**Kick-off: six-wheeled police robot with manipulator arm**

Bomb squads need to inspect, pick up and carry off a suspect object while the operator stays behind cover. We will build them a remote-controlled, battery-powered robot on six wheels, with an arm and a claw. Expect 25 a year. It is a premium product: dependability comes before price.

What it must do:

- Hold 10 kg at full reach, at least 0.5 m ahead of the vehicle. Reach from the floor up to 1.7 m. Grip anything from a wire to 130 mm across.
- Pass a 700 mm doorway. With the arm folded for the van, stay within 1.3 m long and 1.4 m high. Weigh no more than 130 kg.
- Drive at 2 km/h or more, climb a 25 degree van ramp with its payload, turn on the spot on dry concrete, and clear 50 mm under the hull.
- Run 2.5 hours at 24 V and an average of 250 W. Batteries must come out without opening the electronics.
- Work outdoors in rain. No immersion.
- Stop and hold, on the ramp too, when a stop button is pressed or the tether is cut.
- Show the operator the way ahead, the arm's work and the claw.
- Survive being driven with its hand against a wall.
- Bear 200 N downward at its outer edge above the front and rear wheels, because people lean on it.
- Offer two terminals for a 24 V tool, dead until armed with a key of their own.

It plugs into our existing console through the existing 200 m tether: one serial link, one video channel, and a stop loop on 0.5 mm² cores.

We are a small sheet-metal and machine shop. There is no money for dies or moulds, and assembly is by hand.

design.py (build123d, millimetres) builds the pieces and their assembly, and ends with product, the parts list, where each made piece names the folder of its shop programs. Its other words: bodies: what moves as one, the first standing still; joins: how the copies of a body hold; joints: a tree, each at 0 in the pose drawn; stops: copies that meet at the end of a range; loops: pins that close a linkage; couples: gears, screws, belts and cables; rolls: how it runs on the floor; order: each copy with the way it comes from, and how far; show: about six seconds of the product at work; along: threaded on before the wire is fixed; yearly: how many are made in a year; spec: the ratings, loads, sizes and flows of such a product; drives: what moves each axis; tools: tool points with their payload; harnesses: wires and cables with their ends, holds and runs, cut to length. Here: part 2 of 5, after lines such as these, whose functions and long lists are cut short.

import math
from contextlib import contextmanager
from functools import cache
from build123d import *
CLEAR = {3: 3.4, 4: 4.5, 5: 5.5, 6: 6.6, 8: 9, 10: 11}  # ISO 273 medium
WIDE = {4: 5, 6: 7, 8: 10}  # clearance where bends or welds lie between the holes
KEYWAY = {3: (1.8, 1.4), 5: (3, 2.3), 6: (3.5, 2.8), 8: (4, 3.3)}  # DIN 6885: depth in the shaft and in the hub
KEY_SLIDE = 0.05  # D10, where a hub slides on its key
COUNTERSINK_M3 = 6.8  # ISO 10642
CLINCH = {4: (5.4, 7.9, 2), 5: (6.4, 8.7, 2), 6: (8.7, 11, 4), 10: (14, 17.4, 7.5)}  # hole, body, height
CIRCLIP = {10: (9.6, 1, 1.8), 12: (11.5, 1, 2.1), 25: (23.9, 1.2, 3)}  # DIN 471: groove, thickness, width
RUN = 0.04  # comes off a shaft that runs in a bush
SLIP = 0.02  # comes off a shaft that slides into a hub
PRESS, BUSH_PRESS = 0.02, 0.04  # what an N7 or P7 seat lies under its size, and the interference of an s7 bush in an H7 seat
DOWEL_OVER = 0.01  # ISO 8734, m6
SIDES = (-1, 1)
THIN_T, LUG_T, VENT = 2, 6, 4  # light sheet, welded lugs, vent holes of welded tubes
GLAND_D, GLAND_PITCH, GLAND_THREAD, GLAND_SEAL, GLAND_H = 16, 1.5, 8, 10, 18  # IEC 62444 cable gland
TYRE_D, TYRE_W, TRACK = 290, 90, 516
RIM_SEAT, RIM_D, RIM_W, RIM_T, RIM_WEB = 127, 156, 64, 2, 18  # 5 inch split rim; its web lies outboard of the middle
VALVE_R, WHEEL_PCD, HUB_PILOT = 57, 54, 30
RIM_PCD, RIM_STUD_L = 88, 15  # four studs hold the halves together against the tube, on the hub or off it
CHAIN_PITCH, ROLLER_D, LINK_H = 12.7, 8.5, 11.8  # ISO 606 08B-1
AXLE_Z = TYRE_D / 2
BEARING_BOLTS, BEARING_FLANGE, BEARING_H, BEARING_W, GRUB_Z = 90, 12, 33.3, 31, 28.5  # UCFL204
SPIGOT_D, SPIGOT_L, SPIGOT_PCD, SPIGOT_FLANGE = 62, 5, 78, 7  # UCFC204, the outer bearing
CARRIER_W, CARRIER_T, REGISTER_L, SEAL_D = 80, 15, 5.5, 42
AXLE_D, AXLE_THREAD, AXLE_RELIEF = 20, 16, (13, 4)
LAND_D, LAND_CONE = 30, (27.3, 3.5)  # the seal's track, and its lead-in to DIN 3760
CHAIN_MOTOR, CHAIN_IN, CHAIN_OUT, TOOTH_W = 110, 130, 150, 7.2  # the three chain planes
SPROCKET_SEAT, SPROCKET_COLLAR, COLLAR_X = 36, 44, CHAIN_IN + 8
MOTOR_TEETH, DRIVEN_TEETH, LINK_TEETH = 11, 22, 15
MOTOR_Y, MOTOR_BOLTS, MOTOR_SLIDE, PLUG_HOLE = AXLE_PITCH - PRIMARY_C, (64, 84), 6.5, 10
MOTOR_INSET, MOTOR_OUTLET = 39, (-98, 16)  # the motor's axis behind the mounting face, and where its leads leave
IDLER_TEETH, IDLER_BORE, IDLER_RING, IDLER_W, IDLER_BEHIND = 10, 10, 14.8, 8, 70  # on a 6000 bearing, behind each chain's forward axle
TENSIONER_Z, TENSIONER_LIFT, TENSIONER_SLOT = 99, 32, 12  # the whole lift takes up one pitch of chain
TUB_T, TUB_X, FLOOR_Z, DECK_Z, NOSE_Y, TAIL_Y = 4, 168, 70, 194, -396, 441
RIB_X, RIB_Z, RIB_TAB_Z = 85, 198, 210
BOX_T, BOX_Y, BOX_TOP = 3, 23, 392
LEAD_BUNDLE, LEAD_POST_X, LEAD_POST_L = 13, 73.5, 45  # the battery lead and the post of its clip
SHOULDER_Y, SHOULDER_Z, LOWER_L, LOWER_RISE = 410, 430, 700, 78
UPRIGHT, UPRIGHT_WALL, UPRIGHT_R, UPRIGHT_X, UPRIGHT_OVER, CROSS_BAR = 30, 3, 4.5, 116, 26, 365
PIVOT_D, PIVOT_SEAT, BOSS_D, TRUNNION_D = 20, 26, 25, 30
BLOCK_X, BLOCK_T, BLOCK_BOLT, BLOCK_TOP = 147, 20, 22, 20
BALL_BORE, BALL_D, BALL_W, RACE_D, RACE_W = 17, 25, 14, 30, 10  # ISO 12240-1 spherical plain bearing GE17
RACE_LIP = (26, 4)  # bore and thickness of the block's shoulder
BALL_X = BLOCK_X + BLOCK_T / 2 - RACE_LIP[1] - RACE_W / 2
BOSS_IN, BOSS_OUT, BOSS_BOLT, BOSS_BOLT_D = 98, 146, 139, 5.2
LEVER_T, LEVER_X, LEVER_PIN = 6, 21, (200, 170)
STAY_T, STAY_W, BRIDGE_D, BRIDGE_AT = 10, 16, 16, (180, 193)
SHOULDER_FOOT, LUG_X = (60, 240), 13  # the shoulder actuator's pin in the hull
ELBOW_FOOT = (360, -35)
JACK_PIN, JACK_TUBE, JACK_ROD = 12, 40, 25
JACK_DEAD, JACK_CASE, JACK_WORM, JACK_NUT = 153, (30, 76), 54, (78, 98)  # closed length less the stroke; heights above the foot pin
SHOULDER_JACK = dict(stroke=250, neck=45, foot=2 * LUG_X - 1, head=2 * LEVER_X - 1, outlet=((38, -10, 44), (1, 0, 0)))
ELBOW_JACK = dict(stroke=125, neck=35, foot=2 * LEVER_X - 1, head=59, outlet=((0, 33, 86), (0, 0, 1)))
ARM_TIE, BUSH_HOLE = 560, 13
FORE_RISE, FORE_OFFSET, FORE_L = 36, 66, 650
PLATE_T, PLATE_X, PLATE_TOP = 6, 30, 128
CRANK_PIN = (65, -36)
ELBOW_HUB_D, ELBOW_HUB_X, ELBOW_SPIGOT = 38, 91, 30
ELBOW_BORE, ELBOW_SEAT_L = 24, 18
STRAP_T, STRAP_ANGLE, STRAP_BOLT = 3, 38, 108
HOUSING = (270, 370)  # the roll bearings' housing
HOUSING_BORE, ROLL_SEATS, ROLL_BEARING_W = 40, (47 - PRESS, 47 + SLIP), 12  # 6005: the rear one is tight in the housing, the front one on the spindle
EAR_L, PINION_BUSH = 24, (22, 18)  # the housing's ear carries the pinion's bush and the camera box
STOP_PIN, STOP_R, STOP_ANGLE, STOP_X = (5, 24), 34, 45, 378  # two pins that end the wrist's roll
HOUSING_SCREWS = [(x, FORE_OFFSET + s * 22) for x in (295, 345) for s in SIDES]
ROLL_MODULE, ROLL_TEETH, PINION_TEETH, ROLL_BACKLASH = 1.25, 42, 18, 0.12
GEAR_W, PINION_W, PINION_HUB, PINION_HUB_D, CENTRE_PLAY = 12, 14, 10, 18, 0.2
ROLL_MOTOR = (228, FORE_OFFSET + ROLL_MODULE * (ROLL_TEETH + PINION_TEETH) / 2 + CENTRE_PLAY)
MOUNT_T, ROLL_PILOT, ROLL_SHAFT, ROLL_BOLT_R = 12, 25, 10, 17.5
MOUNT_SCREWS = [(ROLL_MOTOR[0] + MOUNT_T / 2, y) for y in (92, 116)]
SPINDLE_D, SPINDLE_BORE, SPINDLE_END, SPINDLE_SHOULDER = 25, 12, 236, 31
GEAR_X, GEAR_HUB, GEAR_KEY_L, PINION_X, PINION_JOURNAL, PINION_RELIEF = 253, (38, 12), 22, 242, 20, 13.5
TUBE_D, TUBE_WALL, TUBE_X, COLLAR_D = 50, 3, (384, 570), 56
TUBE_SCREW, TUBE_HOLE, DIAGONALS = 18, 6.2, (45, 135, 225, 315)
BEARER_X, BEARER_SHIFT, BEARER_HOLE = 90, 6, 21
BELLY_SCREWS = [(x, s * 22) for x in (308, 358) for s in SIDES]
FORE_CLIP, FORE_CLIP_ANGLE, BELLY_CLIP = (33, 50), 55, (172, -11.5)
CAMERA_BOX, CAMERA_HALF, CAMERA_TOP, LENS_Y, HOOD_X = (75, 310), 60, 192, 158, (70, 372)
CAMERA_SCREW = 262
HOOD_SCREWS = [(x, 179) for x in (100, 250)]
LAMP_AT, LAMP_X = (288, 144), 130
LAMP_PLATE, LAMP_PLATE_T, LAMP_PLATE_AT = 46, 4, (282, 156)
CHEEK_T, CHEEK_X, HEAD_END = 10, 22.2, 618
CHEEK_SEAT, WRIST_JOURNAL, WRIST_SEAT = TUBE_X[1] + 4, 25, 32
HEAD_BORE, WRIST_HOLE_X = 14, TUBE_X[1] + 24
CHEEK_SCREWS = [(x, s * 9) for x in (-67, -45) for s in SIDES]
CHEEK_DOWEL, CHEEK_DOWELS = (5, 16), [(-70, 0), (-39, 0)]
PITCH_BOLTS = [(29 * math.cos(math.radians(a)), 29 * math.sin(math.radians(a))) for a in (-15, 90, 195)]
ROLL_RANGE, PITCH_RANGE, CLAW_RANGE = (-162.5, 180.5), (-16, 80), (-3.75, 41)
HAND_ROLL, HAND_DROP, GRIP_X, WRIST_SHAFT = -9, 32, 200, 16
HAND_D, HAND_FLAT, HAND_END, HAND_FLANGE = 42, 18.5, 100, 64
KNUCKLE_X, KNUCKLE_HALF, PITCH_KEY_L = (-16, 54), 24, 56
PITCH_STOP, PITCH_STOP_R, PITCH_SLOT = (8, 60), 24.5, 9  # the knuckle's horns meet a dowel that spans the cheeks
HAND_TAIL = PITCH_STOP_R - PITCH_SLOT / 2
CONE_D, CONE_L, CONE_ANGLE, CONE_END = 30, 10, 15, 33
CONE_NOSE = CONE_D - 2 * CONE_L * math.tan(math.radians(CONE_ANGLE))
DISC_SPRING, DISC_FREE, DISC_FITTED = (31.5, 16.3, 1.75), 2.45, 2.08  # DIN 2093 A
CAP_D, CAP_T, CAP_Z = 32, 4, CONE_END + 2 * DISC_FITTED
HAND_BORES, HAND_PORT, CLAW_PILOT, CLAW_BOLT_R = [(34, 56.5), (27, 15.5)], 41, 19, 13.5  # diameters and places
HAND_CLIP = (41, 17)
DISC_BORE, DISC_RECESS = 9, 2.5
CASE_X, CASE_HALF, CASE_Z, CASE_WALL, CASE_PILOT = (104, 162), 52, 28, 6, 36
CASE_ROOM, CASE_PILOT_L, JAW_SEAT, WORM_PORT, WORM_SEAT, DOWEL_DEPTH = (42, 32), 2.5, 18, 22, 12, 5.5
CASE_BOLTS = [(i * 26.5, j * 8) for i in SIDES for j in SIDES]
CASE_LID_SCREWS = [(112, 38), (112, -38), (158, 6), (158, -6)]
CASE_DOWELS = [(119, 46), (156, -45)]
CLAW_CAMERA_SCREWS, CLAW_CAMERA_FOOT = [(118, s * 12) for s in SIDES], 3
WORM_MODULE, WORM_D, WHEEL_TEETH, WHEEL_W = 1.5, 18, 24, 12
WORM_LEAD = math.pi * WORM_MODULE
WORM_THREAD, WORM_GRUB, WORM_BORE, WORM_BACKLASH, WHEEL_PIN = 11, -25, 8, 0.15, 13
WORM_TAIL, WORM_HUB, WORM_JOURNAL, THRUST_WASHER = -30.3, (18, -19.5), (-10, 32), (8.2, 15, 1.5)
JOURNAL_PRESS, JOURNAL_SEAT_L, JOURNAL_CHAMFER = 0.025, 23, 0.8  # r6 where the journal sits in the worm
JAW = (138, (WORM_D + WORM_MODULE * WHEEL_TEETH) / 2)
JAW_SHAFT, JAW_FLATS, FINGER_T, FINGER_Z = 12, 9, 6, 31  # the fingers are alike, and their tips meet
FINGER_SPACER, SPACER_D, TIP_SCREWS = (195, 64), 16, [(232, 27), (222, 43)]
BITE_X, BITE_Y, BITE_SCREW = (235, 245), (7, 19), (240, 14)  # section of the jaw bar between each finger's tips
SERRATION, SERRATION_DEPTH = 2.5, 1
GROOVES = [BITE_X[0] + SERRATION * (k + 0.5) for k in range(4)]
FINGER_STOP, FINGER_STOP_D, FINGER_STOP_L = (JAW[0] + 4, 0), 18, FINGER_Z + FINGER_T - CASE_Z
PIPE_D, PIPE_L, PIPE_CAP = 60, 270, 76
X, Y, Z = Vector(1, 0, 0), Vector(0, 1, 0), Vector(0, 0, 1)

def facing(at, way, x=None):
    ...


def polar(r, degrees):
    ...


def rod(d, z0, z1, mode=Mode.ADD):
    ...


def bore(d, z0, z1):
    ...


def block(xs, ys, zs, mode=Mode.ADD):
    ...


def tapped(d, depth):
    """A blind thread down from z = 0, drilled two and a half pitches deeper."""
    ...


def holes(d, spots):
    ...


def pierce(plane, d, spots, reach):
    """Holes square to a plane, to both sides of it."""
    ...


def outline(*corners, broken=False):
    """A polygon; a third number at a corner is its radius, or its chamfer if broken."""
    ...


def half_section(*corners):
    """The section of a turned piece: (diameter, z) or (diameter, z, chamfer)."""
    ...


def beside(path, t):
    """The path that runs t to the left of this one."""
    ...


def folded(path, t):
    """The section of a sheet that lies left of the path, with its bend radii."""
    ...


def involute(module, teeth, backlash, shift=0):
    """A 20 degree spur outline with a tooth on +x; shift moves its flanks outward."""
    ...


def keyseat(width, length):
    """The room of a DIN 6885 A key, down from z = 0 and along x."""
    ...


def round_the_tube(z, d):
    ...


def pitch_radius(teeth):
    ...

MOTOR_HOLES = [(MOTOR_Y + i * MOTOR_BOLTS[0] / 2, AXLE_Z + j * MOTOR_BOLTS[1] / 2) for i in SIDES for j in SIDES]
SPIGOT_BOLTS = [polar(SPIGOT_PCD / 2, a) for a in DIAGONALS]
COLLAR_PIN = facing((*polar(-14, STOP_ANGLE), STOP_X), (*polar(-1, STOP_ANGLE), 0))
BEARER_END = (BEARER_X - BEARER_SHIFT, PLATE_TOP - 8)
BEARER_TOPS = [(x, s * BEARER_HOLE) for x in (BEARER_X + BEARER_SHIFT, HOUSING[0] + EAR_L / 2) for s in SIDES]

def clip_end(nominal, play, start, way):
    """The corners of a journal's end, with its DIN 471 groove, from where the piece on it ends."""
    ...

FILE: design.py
@cache
def make_tensioner_plate():
    """It covers the slot, and is turned end for end once the stud is half way up"""
    with BuildPart() as plate:
        with BuildSketch():
            add(outline(*[(x, y, 5) for x, y in ((-23, -15), (TENSIONER_LIFT + 10, -15), (TENSIONER_LIFT + 10, 15), (-23, 15))]))
            holes(CLEAR[10], [(0, 0)])
        extrude(amount=TUB_T)
    return plate.part


# ---------------------------------------------------------------- made pieces: lower arm
@cache
def make_pivot_block():
    """Pushed in until its ball lies against the trunnion's shoulder, and then bolted down."""
    foot = BOX_TOP - SHOULDER_Z
    with BuildPart() as pivot:
        extrude(outline((-30, foot), (30, foot), (30, BLOCK_TOP, 1.5), (-30, BLOCK_TOP, 1.5)), BLOCK_T)
        bore(RACE_LIP[0], 0, BLOCK_T)
        bore(RACE_D - PRESS, RACE_LIP[1], BLOCK_T)  # seat of the GE17
        chamfer(pivot.faces().sort_by(Axis.Z)[-1].inner_wires()[0].edges(), 0.5)
        pierce(Plane.XZ, CLEAR[8], [(s * BLOCK_BOLT, BLOCK_T / 2) for s in SIDES], -foot)
    return pivot.part


def square_tube(at):
    with BuildSketch(at) as section:
        RectangleRounded(UPRIGHT, UPRIGHT, UPRIGHT_R)
        RectangleRounded(UPRIGHT - 2 * UPRIGHT_WALL, UPRIGHT - 2 * UPRIGHT_WALL, UPRIGHT_R - UPRIGHT_WALL, mode=Mode.SUBTRACT)
    return section.sketch


@cache
def make_upright():
    with BuildPart() as upright:
        extrude(square_tube(Plane.YZ.offset(-UPRIGHT_OVER)), LOWER_L + 2 * UPRIGHT_OVER)
        pierce(Plane.XY, BOSS_D, [(0, 0), (LOWER_L, 0)], UPRIGHT)
    return upright.part


@cache
def make_cross_bar():
    with BuildPart() as bar:
        extrude(square_tube(Plane.XY), UPRIGHT_X - UPRIGHT / 2, both=True)
        pierce(Plane.YZ.offset(-UPRIGHT / 2), VENT, [(0, 0)], UPRIGHT_WALL)
    return bar.part


@cache
def make_trunnion():
    """Its journals begin 10 from the uprights; the spherical bearings take up what welding bows it, and any slope under the blocks."""
    inner, shoulder, end, journal = UPRIGHT_X - UPRIGHT / 2, BALL_X - BALL_W / 2, BLOCK_X + BLOCK_T / 2 + 1, BALL_BORE - SLIP
    with BuildPart() as shaft:
        revolve(half_section((0, 0), (TRUNNION_D, 0), (TRUNNION_D, inner, 0.5), (BOSS_D - 0.2, inner), (BOSS_D - 0.2, shoulder, 2), (journal, shoulder),
                             (journal, end, 1), (0, end)))
        mirror(about=Plane.XY)
    return shaft.part


@cache
def make_elbow_boss():
    with BuildPart() as boss:
        revolve(half_section((PIVOT_D, BOSS_IN, 0.4), (BOSS_D - 0.2, BOSS_IN, 0.4), (BOSS_D - 0.2, BOSS_OUT, 0.4), (PIVOT_D, BOSS_OUT, 0.4)))
        pierce(Plane.XZ, BOSS_BOLT_D, [(0, BOSS_BOLT)], BOSS_D)
    return boss.part


@cache
def make_shoulder_lever():
    """Slid onto the cross bar and welded: the shoulder actuator pushes its tail, the elbow actuator stands on its nose."""
    with BuildPart() as lever:
        with BuildSketch():
            add(outline(*[(ELBOW_FOOT[0] + s * 14, ELBOW_FOOT[1] - 15, 12) for s in SIDES], (CROSS_BAR + 22, -18, 10), (CROSS_BAR + 22, 24, 12),
                        (BRIDGE_AT[0], BRIDGE_AT[1] + 23, 15), (BRIDGE_AT[0] - 23, BRIDGE_AT[1], 15), (CROSS_BAR - 26, -2, 20)))
            with Locations((CROSS_BAR, 0)):
                RectangleRounded(UPRIGHT + 0.3, UPRIGHT + 0.3, UPRIGHT_R - 0.5, mode=Mode.SUBTRACT)
            holes(JACK_PIN, [LEVER_PIN, ELBOW_FOOT])
            holes(BRIDGE_D + 0.3, [BRIDGE_AT])
        extrude(amount=LEVER_T)
    return lever.part


@cache
def make_lever_bridge():
    with BuildPart() as bridge:
        rod(BRIDGE_D, -LEVER_X - LEVER_T - 3, LEVER_X + LEVER_T + 3)
    return bridge.part


@cache
def make_stay():
    """It ties the levers' tails to the trunnion, so that the actuator's push goes round a triangle."""
    long = math.hypot(*BRIDGE_AT)
    with BuildPart() as stay:
        with BuildSketch() as shape:
            Rectangle(long, STAY_W, align=(Align.MIN, Align.CENTER))
            for x, d in ((0, TRUNNION_D), (long, BRIDGE_D)):
                with Locations((x, 0)):
                    Circle(d / 2 + 7)
            fillet(shape.vertices().filter_by(lambda v: abs(v.Y) > 1), 15)
            for x, d in ((0, TRUNNION_D), (long, BRIDGE_D)):
                holes(d + 0.3, [(x, 0)])
        extrude(amount=STAY_T / 2, both=True)
    return stay.part


def jack_pin(half):
    """A headed pin through two plates."""
    end = clip_end(JACK_PIN, 0.06, -half, -1)
    with BuildPart() as pin:
        revolve(half_section((0, half + 3), (18, half + 3), (18, half), (end[0][0], half), *end))
    return pin.part


@cache
def make_anchor_pin():
    return jack_pin(LUG_X + LUG_T)


@cache
def make_lever_pin():
    return jack_pin(LEVER_X + LEVER_T)


@cache
def make_crank_pin():
    return jack_pin(PLATE_X + PLATE_T)


@cache
def make_elbow_pin():
    with BuildPart() as pin:
        revolve(half_section((0, -BOSS_OUT - 1), (PIVOT_D - RUN, -BOSS_OUT - 1, 1), (PIVOT_D - RUN, BOSS_OUT + 1, 1), (0, BOSS_OUT + 1)))
        pierce(Plane.XZ, BOSS_BOLT_D, [(0, s * BOSS_BOLT) for s in SIDES], PIVOT_D)
    return pin.part


# ---------------------------------------------------------------- made pieces: forearm
@cache
def make_elbow_hub():
    end = BOSS_IN - 3.3
    with BuildPart() as hub:
        revolve(half_section((ELBOW_BORE, 0), (ELBOW_HUB_D, 0), (ELBOW_HUB_D, ELBOW_HUB_X, 0.5), (ELBOW_SPIGOT, ELBOW_HUB_X), (ELBOW_SPIGOT, end, 0.3),
                             (PIVOT_SEAT, end, 0.4), (PIVOT_SEAT, end - ELBOW_SEAT_L), (ELBOW_BORE, end - ELBOW_SEAT_L)))
        mirror(about=Plane.XY)
    return hub.part


@cache
def make_elbow_plate():
    belly = FORE_OFFSET - PLATE_X - 2
    with BuildPart() as plate:
        with BuildSketch():
            add(outline((-30, -26, 28), (160, -80, 12), (122, belly, 10), (HOUSING[1], belly, 3), (HOUSING[1], FORE_OFFSET + PLATE_X, 3),
                        (CAMERA_BOX[1], PLATE_TOP, 10), (62, PLATE_TOP, 15), (-30, 14, 28)))
            add(outline((42, -8, 6), (100, -8, 6), (88, 38, 6)), mode=Mode.SUBTRACT)  # window
            holes(ELBOW_HUB_D + 0.2, [(0, 0)])
            holes(JACK_PIN, [CRANK_PIN])
            holes(CLEAR[6], [*HOUSING_SCREWS, *MOUNT_SCREWS, BEARER_END])
            holes(6, [polar(STRAP_BOLT, STRAP_ANGLE)])
            holes(5, [FORE_CLIP])
        extrude(amount=PLATE_T)
    return plate.part


@cache
def make_elbow_strap():
    root = PLATE_X + PLATE_T
    with BuildPart() as strap:
        extrude(Plane.XZ * folded([(-22, ELBOW_HUB_X), (27, ELBOW_HUB_X), (STRAP_BOLT - 18, root), (STRAP_BOLT + 14, root)], STRAP_T), 22, both=True)
        ends = strap.edges().filter_by(Axis.Z).group_by(Axis.X)
        fillet(ends[0], 20)
        fillet(strap.edges().filter_by(Axis.Z).group_by(Axis.X)[-1], 8)
        pierce(Plane.XY.offset(ELBOW_HUB_X), ELBOW_SPIGOT + 0.4, [(0, 0)], STRAP_T)
        pierce(Plane.XY.offset(root), WIDE[6], [(STRAP_BOLT, 0)], STRAP_T)
    return strap.part


@cache
def make_roll_housing():
    """z runs along the forearm, x upward. The seats of two 6005 bearings and of the pinion's bush set the gears' centres"""
    (rear, front), top = HOUSING, PLATE_TOP - FORE_OFFSET
    with BuildPart() as housing:
        block((-PLATE_X, PLATE_X), (-PLATE_X, PLATE_X), HOUSING)
        block((PLATE_X, top), (-PLATE_X, PLATE_X), (rear, rear + EAR_L))
        bore(HOUSING_BORE, rear, front)
        bore(ROLL_SEATS[0], rear, rear + ROLL_BEARING_W)
        bore(ROLL_SEATS[1], front - ROLL_BEARING_W, front)
        with Locations((ROLL_MOTOR[1] - FORE_OFFSET, 0, rear)):
            bore(PINION_BUSH[0], 0, PINION_BUSH[1])
        chamfer([wire.edge() for k in (0, -1) for wire in housing.faces().sort_by(Axis.Z)[k].inner_wires()], 0.5)
        with Locations(*[facing((top, across, x), X) for x, across in BEARER_TOPS if x > rear]):
            tapped(4, 9)
        with Locations(*[facing((y - FORE_OFFSET, s * PLATE_X, x), Y * s) for x, y in HOUSING_SCREWS for s in SIDES]):
            tapped(6, 11.5)
        with Locations(*[facing((-PLATE_X, across, x), -X) for x, across in BELLY_SCREWS]):
            tapped(4, 8)
        pierce(Plane.XY.offset(front), STOP_PIN[0], [polar(STOP_R, STOP_ANGLE)], STOP_PIN[1] / 2 + 2)
    return housing.part


@cache
def make_roll_motor_plate():
    """z runs along the motor's shaft, x upward"""
    with BuildPart() as plate:
        block((-19, 23), (-PLATE_X, PLATE_X), (0, MOUNT_T))
        bore(ROLL_PILOT, 0, MOUNT_T)
        with PolarLocations(ROLL_BOLT_R, 4, 45):
            bore(CLEAR[4], 0, MOUNT_T)
        with Locations(*[facing((y - ROLL_MOTOR[1], s * PLATE_X, MOUNT_T / 2), Y * s) for _, y in MOUNT_SCREWS for s in SIDES]):
            tapped(6, 11.5)
    return plate.part


@cache
def make_camera_bearer():
    with BuildPart() as bearer:
        Box(25, 16, 2 * PLATE_X)
        pierce(Plane.XZ, 4, [(-BEARER_SHIFT, s * BEARER_HOLE) for s in SIDES], 8)
        with Locations(*[facing((BEARER_SHIFT, 0, s * PLATE_X), Z * s) for s in SIDES]):
            tapped(6, 11.5)
    return bearer.part


@cache
def make_belly_plate():
    with BuildPart() as plate:
        with BuildSketch():
            with Locations((HOUSING[1] - 110, 0)):
                RectangleRounded(220, 2 * PLATE_X - 1, 2)
            holes(CLEAR[4], BELLY_SCREWS)
            holes(CLEAR[5], [BELLY_CLIP])
        extrude(amount=THIN_T)
    return plate.part


@cache
def make_roll_spindle():
    """Hollow for the wrist's wires; only its collar shows."""
    slide, seat, groove, clip = SPINDLE_D - SLIP, SPINDLE_D + PRESS / 2, CIRCLIP[SPINDLE_D][0], GEAR_X - GEAR_HUB[1]
    plug, front, end = TUBE_D - 2 * TUBE_WALL - 0.2, HOUSING[1], TUBE_X[0] + 2 * TUBE_SCREW
    with BuildPart() as spindle:
        revolve(half_section((SPINDLE_BORE, SPINDLE_END, 1), (slide, SPINDLE_END, 0.8), (slide, clip - 1.4), (groove, clip - 1.4), (groove, clip - 0.1), (slide, clip - 0.1),
                             (slide, front - ROLL_BEARING_W - 2), (seat, front - ROLL_BEARING_W), (seat, front), (SPINDLE_SHOULDER, front), (SPINDLE_SHOULDER, front + 2),
                             (COLLAR_D, front + 2, 1), (COLLAR_D, TUBE_X[0], 1), (plug, TUBE_X[0]), (plug, end, 1), (SPINDLE_BORE, end, 1)))
        with Locations(facing((SPINDLE_D / 2, 0, GEAR_X), X, Z)):
            keyseat(8, GEAR_KEY_L)
        with Locations(*round_the_tube(TUBE_X[0] + TUBE_SCREW, plug)):
            tapped(6, 10.5)
        with Locations(COLLAR_PIN):
            bore(STOP_PIN[0], -2, STOP_PIN[1])
    return spindle.part


@cache
def make_roll_gear():
    with BuildPart() as gear:
        extrude(involute(ROLL_MODULE, ROLL_TEETH, ROLL_BACKLASH), GEAR_W, dir=Z)
        rod(GEAR_HUB[0], -GEAR_HUB[1], 0)
        bore(SPINDLE_D, -GEAR_HUB[1], GEAR_W)
        chamfer([gear.faces().sort_by(Axis.Z)[k].inner_wires()[0].edge() for k in (0, -1)], 0.4)
        block((0, SPINDLE_D / 2 + KEYWAY[8][1]), (-4, 4), (-GEAR_HUB[1], GEAR_W), Mode.SUBTRACT)  # DIN 6885 keyway
    return gear.part


@cache
def make_roll_spacer():
    return make_ring(SPINDLE_D + 0.2, SPINDLE_SHOULDER, HOUSING[0] - GEAR_X - GEAR_W)


@cache
def make_roll_pinion():
    """Its journal runs in the housing's bush and takes two thirds of the tooth force off the motor's shaft"""
    face = PINION_HUB + PINION_W
    with BuildPart() as pinion:
        extrude(Pos(0, 0, PINION_HUB) * involute(ROLL_MODULE, PINION_TEETH, ROLL_BACKLASH), PINION_W, dir=Z)
        rod(PINION_HUB_D, 0, PINION_HUB)
        revolve(half_section((PINION_RELIEF, face), (PINION_HUB_D - RUN, face), (PINION_HUB_D - RUN, face + PINION_JOURNAL, 0.8), (PINION_RELIEF, face + PINION_JOURNAL)))
        bore(ROLL_SHAFT, 0, face)
        chamfer(pinion.faces().sort_by(Axis.Z)[0].inner_wires()[0].edge(), 0.4)
        block((0, ROLL_SHAFT / 2 + KEYWAY[3][1]), (-1.5, 1.5), (0, face), Mode.SUBTRACT)
        with Locations(facing((0, 0, PINION_HUB / 2), Y)):
            bore(4, 0, PINION_HUB_D / 2)
    return pinion.part


@cache
def make_forearm_tube():
    with BuildPart() as tube:
        bore_d = TUBE_D - 2 * TUBE_WALL
        revolve(half_section((bore_d, TUBE_X[0], 0.5), (TUBE_D, TUBE_X[0]), (TUBE_D, TUBE_X[1]), (bore_d, TUBE_X[1], 0.5)))
        with Locations(*round_the_tube(TUBE_X[0] + TUBE_SCREW, TUBE_D), *round_the_tube(TUBE_X[1] - TUBE_SCREW, TUBE_D)):
            bore(TUBE_HOLE, -5, 0)
    return tube.part


@cache
def make_wrist_head():
    """z runs along the forearm, x upward. The wires leave through its underside."""
    plug, start = TUBE_D - 2 * TUBE_WALL - 0.2, TUBE_X[1] - 2 * TUBE_SCREW + 6
    with BuildPart() as head:
        revolve(half_section((HEAD_BORE, start, 1), (plug, start, 1), (plug, TUBE_X[1]), (COLLAR_D, TUBE_X[1], 1), (COLLAR_D, HEAD_END, 3), (HEAD_BORE, HEAD_END, 1)))
        for s in SIDES:
            block((-30, 30), (s * CHEEK_X, s * 30), (CHEEK_SEAT, HEAD_END), Mode.SUBTRACT)  # seats of the cheeks
        with Locations(*round_the_tube(TUBE_X[1] - TUBE_SCREW, plug)):
            tapped(6, 10.5)
        with Locations(*[facing((y, s * CHEEK_X, FORE_L + x), Y * s) for x, y in CHEEK_SCREWS for s in SIDES]):
            tapped(6, 11.5)
        pierce(Plane.XZ, CHEEK_DOWEL[0] - PRESS, [(y, FORE_L + x) for x, y in CHEEK_DOWELS], CHEEK_X)  # one reamed hole serves both cheeks
        with Locations(facing((0, 0, WRIST_HOLE_X), -X)):
            bore(BUSH_HOLE, 0, COLLAR_D / 2)
    return head.part


def cheek(radius, bolts, stop_fit):
    tail = CHEEK_SEAT + 0.3 - FORE_L
    with BuildPart() as plate:
        with BuildSketch():
            Circle(radius)
            add(outline((tail, -17, 3), (0, -22), (0, 22), (tail, 17, 3)))
            holes(WRIST_SEAT, [(0, 0)])  # seat of a 25 x 32 bush
            holes(CLEAR[6], CHEEK_SCREWS)
            holes(CHEEK_DOWEL[0] + SLIP, CHEEK_DOWELS)
            holes(PITCH_STOP[0] + stop_fit, [(-PITCH_STOP_R, 0)])
            if bolts:
                holes(5, bolts)
        extrude(amount=CHEEK_T)
    return plate.part


@cache
def make_wrist_cheek():
    return cheek(29, [], RUN)


@cache
def make_motor_cheek():
    return cheek(35, PITCH_BOLTS, -PRESS)


@cache
def make_camera_box():
    (rear, front), half, floor = CAMERA_BOX, CAMERA_HALF, PLATE_TOP
    with BuildPart() as box:
        extrude(folded([(rear, CAMERA_TOP - 3), (rear, floor), (front, floor), (front, CAMERA_TOP - 0.3)], THIN_T), half - 6, both=True)
        sides = folded([(CAMERA_TOP - 3, half), (floor, half), (floor, -half), (CAMERA_TOP - 3, -half)], THIN_T)
        extrude(Plane.YZ.offset(rear + 6) * sides, front - rear - 12)
        for s, end in zip(SIDES, CAMERA_BOX):  # above the corner reliefs the walls run on until they meet
            block(CAMERA_BOX, (floor + 6, CAMERA_TOP - 3), (s * half, s * (half - 2)))
            block((end, end - 2 * s), (floor + 6, CAMERA_TOP - 3), (2.3 - half, half - 2.3))
        pierce(Plane.YZ.offset(front), 38, [(LENS_Y, 0)], 2)
        pierce(Plane.YZ.offset(rear), 14, [(LENS_Y - 8, 0)], 2)  # grommet
        pierce(Plane.XY, CLINCH[4][0], HOOD_SCREWS, half)
        pierce(Plane.XY, 10.3, [LAMP_AT], half)
        pierce(Plane.XZ.offset(-floor), WIDE[4], BEARER_TOPS, THIN_T)
        pierce(Plane.XZ.offset(-floor), 6.8, [(CAMERA_SCREW, 0)], 2)  # 1/4-20 camera screw
    return box.part


@cache
def make_lamp_plate():
    """It spreads a knock on the lamp over the wall of the camera box"""
    with BuildPart() as plate:
        with BuildSketch():
            with Locations(LAMP_PLATE_AT):
                RectangleRounded(LAMP_PLATE, LAMP_PLATE, 4)
            holes(10.3, [LAMP_AT])
        extrude(amount=LAMP_PLATE_T)
    return plate.part


@cache
def make_camera_hood():
    lip, half = CAMERA_TOP - 21, CAMERA_HALF + 2
    with BuildPart() as hood:
        extrude(Plane.YZ.offset(HOOD_X[0]) * folded([(lip, -half), (CAMERA_TOP + 2, -half), (CAMERA_TOP + 2, half), (lip, half)], THIN_T), HOOD_X[1] - HOOD_X[0])
        fillet(hood.edges().filter_by(Axis.Z).group_by(Axis.Y)[0], 8)
        pierce(Plane.XY, WIDE[4], HOOD_SCREWS, half)
    return hood.part


# ---------------------------------------------------------------- made pieces: hand
def hand_blank():
    with BuildPart() as blank:
        revolve(half_section((0, -HAND_TAIL), (HAND_FLANGE, -HAND_TAIL, 6), (HAND_FLANGE, KNUCKLE_X[1]), (HAND_D, KNUCKLE_X[1]), (HAND_D, HAND_END - 5),
                             (HAND_FLANGE, HAND_END - 5), (HAND_FLANGE, HAND_END), (0, HAND_END)))
    return blank.part


def knuckle_outline():
    swing = PITCH_RANGE[1] - HAND_DROP - math.degrees((PITCH_SLOT - PITCH_STOP[0]) / 2 / PITCH_STOP_R)
    with BuildSketch() as shape:
        with Locations((sum(KNUCKLE_X) / 2, 0)):
            Rectangle(KNUCKLE_X[1] - KNUCKLE_X[0], 2 * KNUCKLE_HALF)
        Circle(PITCH_STOP_R)
        SlotArc(Edge.make_three_point_arc(*[polar(PITCH_STOP_R, 180 + s * swing) for s in (-1, 0, 1)]), PITCH_SLOT, mode=Mode.SUBTRACT)  # the stop pin's path
    return shape.sketch


@cache
def make_hand_housing():
    """z runs along the hand, x upward. It holds the claw's gearmotor, and is itself held between the clutch's cones."""
    with BuildPart() as housing:
        add(hand_blank())
        split(bisect_by=Plane.XY.offset(KNUCKLE_X[1]))
        extrude(Plane.ZX * knuckle_outline(), HAND_FLAT, both=True)
        for d, floor in HAND_BORES:
            bore(d, floor, HAND_END)
        pierce(Plane.XZ, CONE_NOSE, [(0, 0)], HAND_FLAT)
        with Locations(*[facing((0, s * (HAND_FLAT - CONE_L / 2), 0), Y * s) for s in SIDES]):
            Cone(CONE_NOSE / 2, CONE_D / 2, CONE_L, mode=Mode.SUBTRACT)
        pierce(Plane.XY.offset(HAND_END), CLEAR[4], CASE_BOLTS, 5)
        with Locations(facing((0, 0, HAND_PORT), -X)):
            bore(GLAND_D, 0, KNUCKLE_HALF)  # the motor's plug goes in before the gland
        with Locations(facing((HAND_CLIP[1], -HAND_FLAT, HAND_CLIP[0]), -Y)):
            tapped(5, 8)
    return housing.part

@cache
def make_clutch_cone():
    """It slides on the pitch shaft's key, and its sleeve runs in the cheek's bush"""
    nose, journal = HAND_FLAT - CONE_L, WRIST_JOURNAL - RUN
    with BuildPart() as cone:
        revolve(half_section((WRIST_SHAFT, nose, 0.4), (CONE_NOSE, nose), (CONE_D, HAND_FLAT), (journal, HAND_FLAT), (journal, CONE_END, 0.8), (WRIST_SHAFT, CONE_END)))
        block((0, WRIST_SHAFT / 2 + KEYWAY[5][1]), (-(5 + KEY_SLIDE) / 2, (5 + KEY_SLIDE) / 2), (nose, CONE_END), Mode.SUBTRACT)  # DIN 6885 keyway
    return cone.part


@cache
def make_clutch_cap():
    with BuildPart() as cap:
        revolve(half_section((CLEAR[6], 0), (CAP_D, 0), (CAP_D, CAP_T, 1), (CLEAR[6], CAP_T)))
    return cap.part


@cache
def make_claw_motor_disc():
    with BuildPart() as disc:
        revolve(half_section((CLAW_PILOT, 0, 0.3), (HAND_FLANGE, 0, 0.3), (HAND_FLANGE, 4, 0.3), (CASE_PILOT - 0.05, 4), (CASE_PILOT - 0.05, 6, 0.4),
                             (DISC_BORE, 6), (DISC_BORE, DISC_RECESS), (CLAW_PILOT, DISC_RECESS)))
        pierce(Plane.XY, CLEAR[4], CASE_BOLTS, 4)
        with Locations((0, 0, 6)), PolarLocations(CLAW_BOLT_R, 4, 45):
            CounterSinkHole(CLEAR[3] / 2, COUNTERSINK_M3 / 2, 6, 90)
    return disc.part


def case_outline():
    return outline(*[(x, y, 10) for x, y in ((CASE_X[0], -CASE_HALF), (CASE_X[1], -CASE_HALF), (CASE_X[1], CASE_HALF), (CASE_X[0], CASE_HALF))])


JAWS = [(JAW[0], s * JAW[1]) for s in SIDES]
CASE_RIM = CASE_Z - CASE_WALL


@cache
def make_claw_case():
    with BuildPart() as case:
        extrude(Plane.XY.offset(-CASE_Z) * case_outline(), CASE_Z + CASE_RIM)
        with BuildSketch() as room:  # for the worm and both wheels
            with Locations(*JAWS):
                Circle(CASE_ROOM[0] / 2)
            with Locations((JAW[0], 0)):
                Rectangle(CASE_ROOM[1], 2 * JAW[1])
            fillet(room.vertices().filter_by(lambda v: abs(v.Y) < 20), 3)
        extrude(amount=CASE_RIM, both=True, mode=Mode.SUBTRACT)
        pierce(Plane.XY, JAW_SEAT, JAWS, CASE_Z)  # seats of 12 x 18 bushes
        with Locations(facing((0, 0, 0), X)):
            bore(CASE_PILOT, CASE_X[0], CASE_X[0] + CASE_PILOT_L)
            bore(WORM_PORT, CASE_X[0], JAW[0])
            bore(WORM_SEAT, JAW[0], CASE_X[1])  # seat of the worm's bush
        chamfer(case.faces().sort_by(Axis.X)[0].inner_wires()[0].edges(), 0.5)
        with Locations(*[facing((CASE_X[0], y, z), -X) for y, z in CASE_BOLTS]):
            tapped(4, 8.5)
        with Locations(*[(x, y, CASE_RIM) for x, y in CASE_LID_SCREWS]):
            tapped(4, 8)
        pierce(Plane.XY.offset(CASE_RIM), 3, CASE_DOWELS, DOWEL_DEPTH)
        pierce(Plane.XY.offset(-CASE_Z), 6, [FINGER_STOP], CASE_WALL)
        with Locations(*[facing((x, CASE_HALF, z), Y) for x, z in CLAW_CAMERA_SCREWS]):
            tapped(4, 8.5)
    return case.part


@cache
def make_claw_cover():
    with BuildPart() as cover:
        with BuildSketch():
            add(case_outline())
            holes(JAW_SEAT, JAWS)
            holes(CLEAR[4], CASE_LID_SCREWS)
            holes(3, CASE_DOWELS)
            holes(6, [FINGER_STOP])
        extrude(amount=CASE_WALL)
    return cover.part


@cache
def make_jaw_shaft():
    end = FINGER_Z + FINGER_T - 0.3
    with BuildPart() as shaft:
        revolve(half_section((0, -end), (JAW_SHAFT - RUN, -end, 0.5), (JAW_SHAFT - RUN, end, 0.5), (0, end)))
        for s in SIDES:
            for k in SIDES:
                block((-7, 7), (k * JAW_FLATS / 2, k * 7), (s * FINGER_Z, s * end), Mode.SUBTRACT)
        with Locations(*[facing((0, 0, s * end), Z * s) for s in SIDES]):
            tapped(5, 12)
        pierce(Plane.XZ, 4, [(0, WHEEL_PIN)], JAW_SHAFT)
    return shaft.part


@cache
def make_worm_journal():
    """Its long end is pressed into the worm, and its short end runs in the case's bush"""
    seat, running, length = WORM_BORE + JOURNAL_PRESS, WORM_BORE - RUN, WORM_JOURNAL[1]
    with BuildPart() as journal:
        revolve(half_section((0, 0), (seat, 0, JOURNAL_CHAMFER), (seat, JOURNAL_SEAT_L), (running, JOURNAL_SEAT_L),
                             (running, length, JOURNAL_CHAMFER), (0, length)))
    return journal.part


GRIP_VEE = PIPE_D / 2 * math.sqrt(2)  # a square vee that touches the pipe on both flanks


@cache
def make_finger_plate():
    """The jaw bar lies in the step at its end."""
    (x, y), step = JAW, BITE_X[0] - 0.5
    with BuildPart() as finger:
        with BuildSketch() as keyed:
            with Locations(JAW):
                Circle(JAW_SHAFT / 2 + 0.1)
                Rectangle(14, JAW_FLATS + 0.1, mode=Mode.INTERSECT)
        extrude(outline((x - 20, y - 14, 3), (GRIP_X - GRIP_VEE + y - 14, y - 14, 6), (GRIP_X, GRIP_VEE, 6), (GRIP_X + GRIP_VEE - 13, 13, 1),
                        (step, 13, 1), (step, BITE_Y[1]), (GRIP_X + 43, BITE_Y[1], 1), (GRIP_X + 35, 46, 10), (GRIP_X - 5, 83, 10),
                        (x + 18, 58, 20), (x - 14, y + 10, 12)), FINGER_T)
        extrude(keyed.sketch, FINGER_T, mode=Mode.SUBTRACT)
        pierce(Plane.XY, CLEAR[5], [FINGER_SPACER], FINGER_T)
        pierce(Plane.XY, 4, TIP_SCREWS, FINGER_T)
    return finger.part


SERRATED = [(BITE_X[0], BITE_Y[0]), *[(x + k * SERRATION_DEPTH, BITE_Y[0] + SERRATION_DEPTH * (k == 0)) for x in GROOVES for k in (-1, 0, 1)], (BITE_X[1], BITE_Y[0])]


@cache
def make_finger_tip():
    """Its teeth begin where the flank of the vee ends."""
    with BuildPart() as tip:
        with BuildSketch():
            add(outline(*SERRATED, (BITE_X[1], BITE_Y[1], 10), (GRIP_X + 37, 47, 10), (GRIP_X + 22, 60, 2), (GRIP_X + 9, 39, 2)))
            holes(CLEAR[4], [*TIP_SCREWS, BITE_SCREW])
        extrude(amount=FINGER_T)
    return tip.part


@cache
def make_jaw_bar():
    """It carries the tips' teeth across the finger. The two bars meet nose first, like the jaws of pliers"""
    half = FINGER_Z + FINGER_T
    with BuildPart() as bar:
        extrude(outline(*SERRATED, (BITE_X[1], BITE_Y[1]), (BITE_X[0], BITE_Y[1])), half, both=True)
        with Locations(*[facing((*BITE_SCREW, s * half), Z * s) for s in SIDES]):
            tapped(4, 8)
    return bar.part


@cache
def make_finger_spacer():
    with BuildPart() as spacer:
        rod(SPACER_D, -FINGER_Z, FINGER_Z)
        with Locations(*[facing((0, 0, s * FINGER_Z), Z * s) for s in SIDES]):
            tapped(5, 12)
    return spacer.part


@cache
def make_finger_stop():
    """It stands between the fingers' roots, whose heels meet it when they are open"""
    with BuildPart() as stop:
        revolve(half_section((CLEAR[6], 0), (FINGER_STOP_D, 0), (FINGER_STOP_D, FINGER_STOP_L, 0.3), (CLEAR[6], FINGER_STOP_L)))
    return stop.part


# ---------------------------------------------------------------- bought parts
def hexagon(flats, z):
    return Plane.XY.offset(z) * outline(*[polar(flats / math.sqrt(3), 60 * k) for k in range(6)])


HEX_KEY = {3: 2.5, 4: 3, 5: 4, 6: 5, 8: 6}
FLATS = {5: 8, 6: 10, 10: 16, 16: 24}


@cache
def make_screw(standard, d, length):
    shank = [(d, -length, 0.1 * d), (0, -length)]
    with BuildPart() as screw:
        if standard == "ISO4762":
            head = {3: 5.5, 4: 7, 5: 8.5, 6: 10, 8: 13}[d]
            revolve(half_section((0, d), (head, d, 0.1 * d), (head, 0), (d, 0), *shank))
            extrude(hexagon(HEX_KEY[d], d), -0.55 * d, mode=Mode.SUBTRACT)
        elif standard == "ISO7380":
            head, high = {4: 7.6, 5: 9.5, 6: 10.5}[d], 0.55 * d
            revolve(half_section((0, high), (0.55 * head, high), (0.9 * head, 0.4 * high), (head, 0.15 * high), (head, 0), (d, 0), *shank))
            extrude(hexagon(HEX_KEY[d - 1], high), -0.35 * d, mode=Mode.SUBTRACT)
        elif standard == "ISO10642":
            revolve(half_section((0, 0), (2.24 * d, 0), (d, -0.62 * d), *shank))
            extrude(hexagon(2, 0), -1.2, mode=Mode.SUBTRACT)
        elif standard == "ISO4026":
            revolve(half_section((0, 0), (d, 0), *shank))
            extrude(hexagon(d / 2, 0), -d / 2, mode=Mode.SUBTRACT)
        else:
            revolve(half_section((0, 0), (d, 0), *shank))
            extrude(hexagon(FLATS.get(d, 11), 0), 6.4 if d == 10 else 4)
    return screw.part


@cache
def make_lock_nut(d):
    metal, whole = {5: (4.7, 6.2), 6: (5.2, 7), 10: (8.4, 11.4), 16: (14.8, 19.6)}[d]
    with BuildPart() as nut:
        extrude(hexagon(FLATS[d], 0), metal)
        rod(0.9 * FLATS[d], metal, whole)
        bore(d, 0, whole)
    return nut.part


@cache
def make_panel_nut(d, flats):
    with BuildPart() as nut:
        extrude(hexagon(flats, 0), 4)
        bore(d, 0, 4)
    return nut.part


@cache
def make_ring(inside, outside, thick):
    with BuildPart() as ring:
        rod(outside, 0, thick)
        bore(inside, 0, thick)
    return ring.part


@cache
def make_axle_seal():
    with BuildPart() as seal:
        revolve(half_section((SEAL_D + 0.2, 0, 0.5), (SEAL_D + 0.2, 7), (LAND_D + 2, 7), (LAND_D - 0.8, 2.5), (LAND_D + 1, 1), (LAND_D + 4, 1), (LAND_D + 5, 5),
                             (SEAL_D - 4, 5), (SEAL_D - 4, 0)))
    return seal.part


@cache
def make_rubber_sheet(wide, long, thick):
    with BuildPart() as sheet:
        block((-wide / 2, wide / 2), (-long / 2, long / 2), (0, thick))
    return sheet.part


@cache
def make_clip_post():
    with BuildPart() as post:
        extrude(hexagon(10, 0), LEAD_POST_L)
        rod(5, -8, 0)
        bore(5, LEAD_POST_L - 10, LEAD_POST_L)
    return post.part


@cache
def make_spring_pin(d, length):
    with BuildPart() as pin:
        revolve(half_section((0.6 * d, 0), (d, 0, 0.4), (d, length, 0.4), (0.6 * d, length)))
        block((0, d), (-0.2, 0.2), (0, length), Mode.SUBTRACT)
    return pin.part


@cache
def make_dowel(d, length):
    with BuildPart() as pin:
        revolve(half_section((0, 0), (d + DOWEL_OVER, 0, 0.1 * d), (d + DOWEL_OVER, length, 0.1 * d), (0, length)))
    return pin.part


@cache
def make_hole_plug(d):
    with BuildPart() as plug:
        revolve(half_section((0, 1.2), (d + 3, 1.2, 0.8), (d + 3, 0), (d + 0.1, 0), (d + 0.1, -5, 0.6), (d - 2, -5), (d - 2, 0), (0, 0)))
    return plug.part


@cache
def make_tether_eye():
    with BuildPart() as eye:
        revolve(half_section((0, -20), (8, -20, 0.8), (8, 0), (20, 0), (20, 3), (10, 6), (0, 6)))
        with Locations(facing((0, 0, 18.5), Y)):
            Torus(14, 4)
    return eye.part


@cache
def make_worm():
    """Single start, right hand; set-screwed to the flat of the motor's shaft. Gripping thrusts it on its bush, opening on its washer"""
    root, tip, groove = WORM_D - 2.5 * WORM_MODULE, WORM_D + 2 * WORM_MODULE, 1.1
    mouth = groove / 2 + ((tip - root) / 2 + 0.3) * math.tan(math.radians(20))
    tooth_gap = half_section((root, -groove / 2), (tip + 0.6, -mouth), (tip + 0.6, mouth), (root, groove / 2))
    turn = Solid.sweep(tooth_gap.face(), Wire([Edge.make_helix(WORM_LEAD, WORM_LEAD, WORM_D / 2)]), is_frenet=True)
    with BuildPart() as worm:
        revolve(half_section((WORM_BORE, WORM_TAIL, 0.3), (WORM_HUB[0], WORM_TAIL, 0.4), WORM_HUB, (14, WORM_HUB[1]), (14, -WORM_THREAD), (tip, -WORM_THREAD),
                             (tip, WORM_THREAD), (14, WORM_THREAD), (14, 13.9), (WORM_BORE, 13.9, 0.3)))
        for k in range(-4, 3):
            add(Pos(0, 0, (k + 0.25) * WORM_LEAD) * turn, mode=Mode.SUBTRACT)
        with Locations(facing((0, 0, WORM_GRUB), X)):
            bore(5, 0, WORM_HUB[0] / 2)
    return worm.part


WHEEL_PHASE = 90 / WHEEL_TEETH  # a quarter of a pitch between tooth and cross pin lets one wheel serve both jaws


@cache
def make_worm_wheel():
    """Throated: toward each face the flanks rise round the worm. The floors of the gaps are drawn straight"""
    def section(z):
        twist = math.degrees(math.atan2(z, WORM_D / 2)) / WHEEL_TEETH
        return Pos(0, 0, z) * Rot(0, 0, twist) * involute(WORM_MODULE, WHEEL_TEETH, WORM_BACKLASH, math.hypot(z, WORM_D / 2) - WORM_D / 2)

    with BuildPart() as wheel:
        loft([section(s * WHEEL_W / 2) for s in (-1, 0, 1)])
        rod(22, 3.2 - CASE_RIM, CASE_RIM - 3.2)
        bore(JAW_SHAFT, -CASE_RIM, CASE_RIM)
        chamfer([wheel.faces().sort_by(Axis.Z)[k].inner_wires()[0].edge() for k in (0, -1)], 0.4)
        with Locations(facing((0, 0, WHEEL_PIN), (*polar(1, 90 - WHEEL_PHASE), 0))):
            bore(4, -12, 12)
    return wheel.part


@cache
def make_plain_bush(d, seat, length):
    with BuildPart() as bush:
        revolve(half_section((d, 0, 0.4), (seat + BUSH_PRESS, 0, 0.4), (seat + BUSH_PRESS, -length, 0.4), (d, -length, 0.4)))
    return bush.part


@cache
def make_bearing_ring(inside, outside):
    with BuildPart() as ring:
        revolve(half_section((inside, 0, 0.5), (outside, 0, 0.5), (outside, 12, 0.5), (inside, 12, 0.5)))
    return ring.part


@cache
def make_shoulder_race():
    with BuildPart() as race:
        revolve(half_section((0, -RACE_W / 2), (RACE_D, -RACE_W / 2, 0.5), (RACE_D, RACE_W / 2, 0.5), (0, RACE_W / 2)))
        Sphere((BALL_D + RUN) / 2, mode=Mode.SUBTRACT)
    return race.part


@cache
def make_shoulder_ball():
    with BuildPart() as ball:
        Sphere(BALL_D / 2)
        rod(RACE_D, -BALL_W / 2, BALL_W / 2, Mode.INTERSECT)
        bore(BALL_BORE, -BALL_W, BALL_W)
    return ball.part


@cache
def make_disc_spring():
    """As fitted: its inner edge stands on z = 0"""
    outside, inside, thick = DISC_SPRING
    with BuildPart() as spring:
        revolve(half_section((inside, 0), (inside + 1, 0), (outside, DISC_FITTED - thick), (outside, DISC_FITTED), (outside - 1, DISC_FITTED), (inside, thick)))
    return spring.part


@cache
def make_clinch_nut(d):
    hole, body, high = CLINCH[d]
    with BuildPart() as nut:
        revolve(half_section((d, -0.9), (hole, -0.9), (hole, 0), (body, 0), (body, high), (d, high)))
    return nut.part


@cache
def make_bush(d, seat, length, flange, thick):
    """ISO 2795 flanged bush; the flange stands on z = 0."""
    with BuildPart() as bush:
        revolve(half_section((d, thick - length, 0.4), (seat + BUSH_PRESS, thick - length, 0.5), (seat + BUSH_PRESS, 0), (flange, 0), (flange, thick), (d, thick, 0.6)))
    return bush.part


@cache
def make_circlip(d):
    groove, thick, wide = CIRCLIP[d]
    with BuildPart() as clip:
        with BuildSketch():
            Circle(groove / 2 + wide)
            with Locations(*[(groove / 2 + 1.6, s * 2.8) for s in SIDES]):
                Circle(2)
                Circle(0.8, mode=Mode.SUBTRACT)
            Circle(groove / 2, mode=Mode.SUBTRACT)
            with Locations((groove / 2, 0)):
                Rectangle(10, 2, mode=Mode.SUBTRACT)
        extrude(amount=thick)
    return clip.part


@cache
def make_key(width, high, length):
    with BuildPart() as key:
        with BuildSketch():
            SlotOverall(length, width)
        extrude(amount=high)
    return key.part


@cache
def make_thumb_screw(d, length):
    with BuildPart() as screw:
        revolve(half_section((0, 2 * d), (4 * d, 2 * d, 1), (4 * d, d + 1, 1), (2 * d, d + 1), (2 * d, 0), (d, 0), (d, -length, 0.1 * d), (0, -length)))
    return screw.part


@cache
def make_tyre():
    seat, flange, crown, half, bead = RIM_SEAT / 2, RIM_D / 2, TYRE_D / 2, TYRE_W / 2, RIM_W / 2
    skin = [(seat, bead - 10), (seat, bead), (flange + 1, bead), (flange + 18, half, 25), (crown - 5, half, 20), (crown, 14)]
    lining = [(crown - 11, half - 6, 16), (flange + 20, half - 6, 20), (flange, bead - 10)]
    with BuildPart() as tyre:
        with BuildSketch(Plane.XZ):
            mirrored = [[(c[0], -c[1], *c[2:]) for c in side[::-1]] for side in (skin, lining)]
            add(outline(*skin, *mirrored[0], *mirrored[1], *lining))
            with Locations((crown, -8), (crown, 8), (crown - 1.5, -23), (crown - 1.5, 23)):
                Rectangle(7, 2.5, mode=Mode.SUBTRACT)  # ribbed tread
        revolve(axis=Axis.Z)
    return tyre.part


@cache
def make_inner_tube():
    seat, flange, crown, half, bead = RIM_SEAT / 2 + 0.3, RIM_D / 2, TYRE_D / 2 - 11.3, TYRE_W / 2 - 6.3, RIM_W / 2 - 10.3

    def section(wall):
        side = [(seat + wall, bead - wall), (flange + wall / 2, bead - wall), (flange + 20 + wall / 2, half - wall, 20 - wall), (crown - wall, half - wall, 16 - wall)]
        return Plane.XZ * outline(*side, *[(c[0], -c[1], *c[2:]) for c in side[::-1]])

    with BuildPart() as tube:
        revolve(section(0))
        revolve(section(1.5), mode=Mode.SUBTRACT)
        with Locations(facing((0, 0, RIM_WEB), X)):
            rod(6, VALVE_R, seat + 1)
        with Locations((VALVE_R, 0)):
            rod(7.5, RIM_WEB - 3.5, RIM_WEB + 26)  # valve and cap
    return tube.part


def rim_half(s):
    """A pressed dish from the web at z = 0 out to the flange; s is 1 for the outer half."""
    seat, lip = RIM_SEAT / 2, RIM_W / 2 - s * RIM_WEB
    path = [(HUB_PILOT / 2, 0), (51.5, 0), (55, 7), (seat, 10), (seat, lip), (RIM_D / 2 - 3, lip), (RIM_D / 2, lip + 2)]
    with BuildPart() as rim:
        revolve(Plane.XZ * outline((*path[0], 0.5), *path[1:], *beside(path, RIM_T)[::-1], broken=True))
        with PolarLocations(WHEEL_PCD / 2, 4):
            bore(CLEAR[8], 0, RIM_T)
        with PolarLocations(RIM_PCD / 2, 4):
            bore(6 if s > 0 else CLEAR[6], 0, RIM_T)
        if s > 0:
            pierce(Plane.XY, 8.5, [polar(VALVE_R, 135)], lip)
    return rim.part


@cache
def make_outer_rim():
    return rim_half(1)


@cache
def make_inner_rim():
    return rim_half(-1)


@cache
def make_rim_stud():
    """Clinched into the outer half: no tool undoes it from outside"""
    with BuildPart() as stud:
        revolve(half_section((0, 1.3), (9.4, 1.3, 0.6), (9.4, 0), (6.05, 0), (6.05, -RIM_T), (6, -RIM_T), (6, -RIM_STUD_L, 0.6), (0, -RIM_STUD_L)))
    return stud.part


@cache
def make_axle_bearing():
    with BuildPart() as housing:
        extrude(outline((0, 33, 30), (-56.5, 9, 10), (-56.5, -9, 10), (0, -33, 30), (56.5, -9, 10), (56.5, 9, 10)), BEARING_FLANGE)
        revolve(half_section((0, 0), (56, 0), (56, 25.5, 1.5), (0, 25.5)))
        bore(28.3, 0, BEARING_H)
        bore(48, 0, 6.5)
        bore(42, 23.5, BEARING_H)
        pierce(Plane.XY, 12, [(s * BEARING_BOLTS / 2, 0) for s in SIDES], BEARING_FLANGE)
    return housing.part


@cache
def make_outer_bearing():
    """z = 0 is the end of its spigot."""
    face = SPIGOT_L + SPIGOT_FLANGE
    with BuildPart() as housing:
        revolve(half_section((48, 0), (SPIGOT_D - RUN, 0, 0.5), (SPIGOT_D - RUN, SPIGOT_L), (100, SPIGOT_L), (100, face, 1), (56, face), (56, 25.5, 1.5),
                             (42, 25.5), (42, 23.5), (28.3, 23.5), (28.3, 6.5), (48, 6.5)))
        pierce(Plane.XY, 12, SPIGOT_BOLTS, face)
    return housing.part


@cache
def make_axle_bearing_ring():
    with BuildPart() as ring:
        revolve(half_section((AXLE_D, BEARING_H - BEARING_W, 0.5), (28.2, BEARING_H - BEARING_W), (28.2, BEARING_H), (AXLE_D, BEARING_H, 0.5)))
        with Locations(facing((0, 0, GRUB_Z), X)):
            bore(6, 0, 15)
    return ring.part


@cache
def make_sprocket(teeth, hole=SPROCKET_SEAT):
    """A plate wheel about z = 0; a tooth gap points along +x."""
    r = pitch_radius(teeth)
    with BuildPart() as sprocket:
        with BuildSketch():
            Circle(r + 2.6)
            with PolarLocations(r, teeth):
                Circle(ROLLER_D / 2 + 0.1, mode=Mode.SUBTRACT)
                Polygon((-2, -3.8), (4, -7.2), (4, 7.2), (-2, 3.8), align=None, mode=Mode.SUBTRACT)
            holes(hole, [(0, 0)])
        extrude(amount=TOOTH_W / 2, both=True)
    return sprocket.part


@cache
def make_motor_sprocket():
    with BuildPart() as sprocket:
        add(make_sprocket(MOTOR_TEETH, 17))
        rod(32, TOOTH_W / 2 - 23, 0)
        bore(17, -23, 4)
        block((0, 17 / 2 + KEYWAY[5][1]), (-2.5, 2.5), (-23, 4), Mode.SUBTRACT)
        with Locations(facing((0, 0, -14), X)):
            bore(6, 0, 16)
    return sprocket.part


@cache
def make_idler_sprocket():
    with BuildPart() as idler:
        add(make_sprocket(IDLER_TEETH, IDLER_BORE))
        rod(26, -IDLER_W / 2, IDLER_W / 2)  # outer ring and seals of its bearing
        bore(IDLER_RING + 0.1, -IDLER_W, IDLER_W)
    return idler.part


def chain_wraps(wheels):
    """The angles at which the chain meets each wheel, and leaves it."""
    leaves = [math.degrees(math.atan2(b[1] - a[1], b[0] - a[0]) + math.acos((pitch_radius(a[2]) - pitch_radius(b[2])) / math.dist(a[:2], b[:2])))
              for a, b in zip(wheels, wheels[1:] + wheels[:1])]
    return [(leave + (meet - leave) % math.copysign(360, wheel[2]), leave) for wheel, meet, leave in zip(wheels, leaves[-1:] + leaves, leaves)]


def chain_line(wheels, out=0):
    """For each wheel, the arc on it and the straight run after it."""
    arcs = [Edge.make_three_point_arc(*[Vector(x, y) + Vector(polar(pitch_radius(teeth) + out, a)) for a in (meet, (meet + leave) / 2, leave)])
            for (x, y, teeth), (meet, leave) in zip(wheels, chain_wraps(wheels))]
    return [(arc, Edge.make_line(arc @ 1, onward @ 0)) for arc, onward in zip(arcs, arcs[1:] + arcs[:1])]


@cache
def chain_mesh(wheels):
    """The places of the rollers, and the angle of a tooth gap on each wheel; the first wheel has one on +y."""
    wraps, rollers, gaps = chain_wraps(wheels), [], []
    ahead = (wraps[0][0] - 90) * wheels[0][2] / 360 % 1
    for (*_, teeth), (meet, leave), (arc, run) in zip(wheels, wraps, chain_line(wheels)):
        gaps.append(meet - ahead * 360 / teeth + 180 * (teeth < 0))
        for edge, pitches in ((arc, (meet - leave) * teeth / 360), (run, run.length / CHAIN_PITCH)):
            while ahead < pitches:
                rollers.append(edge @ (ahead / pitches))
                ahead += 1
            ahead -= pitches
    return rollers, gaps


@cache
def make_chain(wheels):
    outside, inside = (Face(Wire(sum(chain_line(wheels, s * LINK_H / 2), ()))) for s in (1, -1))
    with BuildPart() as chain:
        for s in SIDES:  # each row of link plates is drawn as one band
            extrude(Pos(0, 0, s * 3.9) * (outside - inside), 3.4, dir=Z * s)
        with Locations(*chain_mesh(wheels)[0]):
            rod(ROLLER_D, -4, 4)
    return chain.part


def socket(mouth, wide, high, deep):
    with Locations(mouth):
        block((-wide / 2, wide / 2), (-high / 2, high / 2), (-deep, 0), Mode.SUBTRACT)


def sealed_socket(mouth):
    """IEC 61076-2-104 M8, IP67, with the room of its plug's nut."""
    with Locations(mouth):
        rod(16, -12, 0)
        bore(11.2, -7, 0)
        rod(8, -7, -1)  # barrel


ROLL_SOCKET, PITCH_SOCKET, CLAW_SOCKET = facing((-21, 0, -111), -X, Y), facing((-20, -62, -28), -Y, X), facing((-11, 0, HAND_PORT - HAND_END), -X, Y)
CLAW_CAMERA_SOCKET = facing((124, CASE_HALF + 12, 0), -X, Z)
CAMERA_SOCKET, LAMP_SOCKET = facing((-45, LENS_Y - PLATE_TOP - 2, 0), -X, Z), facing((0, 0, -10), -Z, X)


@cache
def make_drive_motor(s):
    """Right-angle gearbox, motor and brake; the output is the x axis, the mounting face x = 0"""
    with BuildPart() as motor:
        extrude(Plane.YZ * outline((-44, -68, 10), (44, -68, 10), (44, 50, 10), (-44, 50, 10)), -s * 76)
        with Locations(facing((-s * MOTOR_INSET, 0, -31), -Y)):
            rod(76, 44, 156)
            rod(52, 156, 186)  # brake
        with Locations((-s * MOTOR_INSET, MOTOR_OUTLET[0])):
            rod(22, 0, MOTOR_OUTLET[1])  # outlet of the leads
        with Locations(facing((0, 0, 0), X * s)):
            bore(17.1, -50, 0)
        with Locations(*[facing((0, y - MOTOR_Y, z - AXLE_Z), X * s) for y, z in MOTOR_HOLES]):
            bore(6, -14, 0)
    return motor.part


@cache
def make_drive_motor_shaft():
    with BuildPart() as shaft:
        revolve(half_section((0, RIB_X - 49.9), (17, RIB_X - 49.9), (17, CHAIN_MOTOR + 5, 0.5), (0, CHAIN_MOTOR + 5)))
        block((0, 10.5), (-2.5, 2.5), (CHAIN_MOTOR - 19, CHAIN_MOTOR + 3))  # its key
    return shaft.part


def jack_body(stroke, neck, foot, head, outlet, pin):
    """Worm-driven screw jack along z, its foot pin at the origin; the motor points along +x."""
    (low, high), top = JACK_CASE, stroke + JACK_DEAD - neck
    with BuildPart() as body:
        revolve(half_section((0, low), (60, low, 6), (60, high, 6), (JACK_TUBE, high), (JACK_TUBE, top, 2), (0, top)))
        with Locations(facing((0, 24, JACK_WORM), X)):
            rod(32, -28, 36)  # worm
            rod(48, 36, 142)  # motor
            rod(30, 142, 150)
        with Locations(facing(*outlet)):
            rod(12, -32, 0)  # outlet of the lead
        with Locations(facing((0, 0, 0), pin, Z)):
            rod(24, -foot / 2, foot / 2)
            block((0, low), (-10, 10), (-11, 11))
            bore(JACK_PIN, -foot, foot)
        bore(32.2, JACK_NUT[0], JACK_NUT[1] + stroke)  # the nut's travel
        bore(JACK_ROD + 0.2, JACK_NUT[0], top)
    return body.part


def jack_rod(stroke, neck, foot, head, outlet, pin):
    """The ram with its nut; the origin is its pin."""
    low, high = (z - stroke - JACK_DEAD for z in JACK_NUT)
    with BuildPart() as ram:
        rod(JACK_ROD, low, -18)
        rod(18, -18, 0)
        rod(32, low, high)
        with Locations(facing((0, 0, 0), pin, Z)):
            rod(24, -head / 2, head / 2)
            bore(JACK_PIN, -head, head)
    return ram.part


@cache
def make_shoulder_actuator():
    return jack_body(**SHOULDER_JACK, pin=X)


@cache
def make_shoulder_actuator_rod():
    return jack_rod(**SHOULDER_JACK, pin=X)


@cache
def make_elbow_actuator():
    return jack_body(**ELBOW_JACK, pin=Y)


@cache
def make_elbow_actuator_rod():
    return jack_rod(**ELBOW_JACK, pin=Y)


@cache
def make_roll_motor():
    with BuildPart() as motor:
        revolve(half_section((0, -118), (36, -118, 1), (36, -62), (42, -62, 1), (42, 0), (24.95, 0), (24.95, 2), (10.1, 2), (10.1, -15), (0, -15)))
        block((-21, -15), (-9, 9), (-116, -106))
        socket(ROLL_SOCKET, 13.2, 7.2, 6)  # Micro-Fit 2x4
        with PolarLocations(ROLL_BOLT_R, 4, 45):
            bore(4, -10, 0)
    return motor.part


@cache
def make_roll_motor_shaft():
    with BuildPart() as shaft:
        revolve(half_section((0, -14.9), (10, -14.9), (10, 38, 0.5), (0, 38)))
        block((0, 6.2), (-1.5, 1.5), (18, 36))  # its key
    return shaft.part
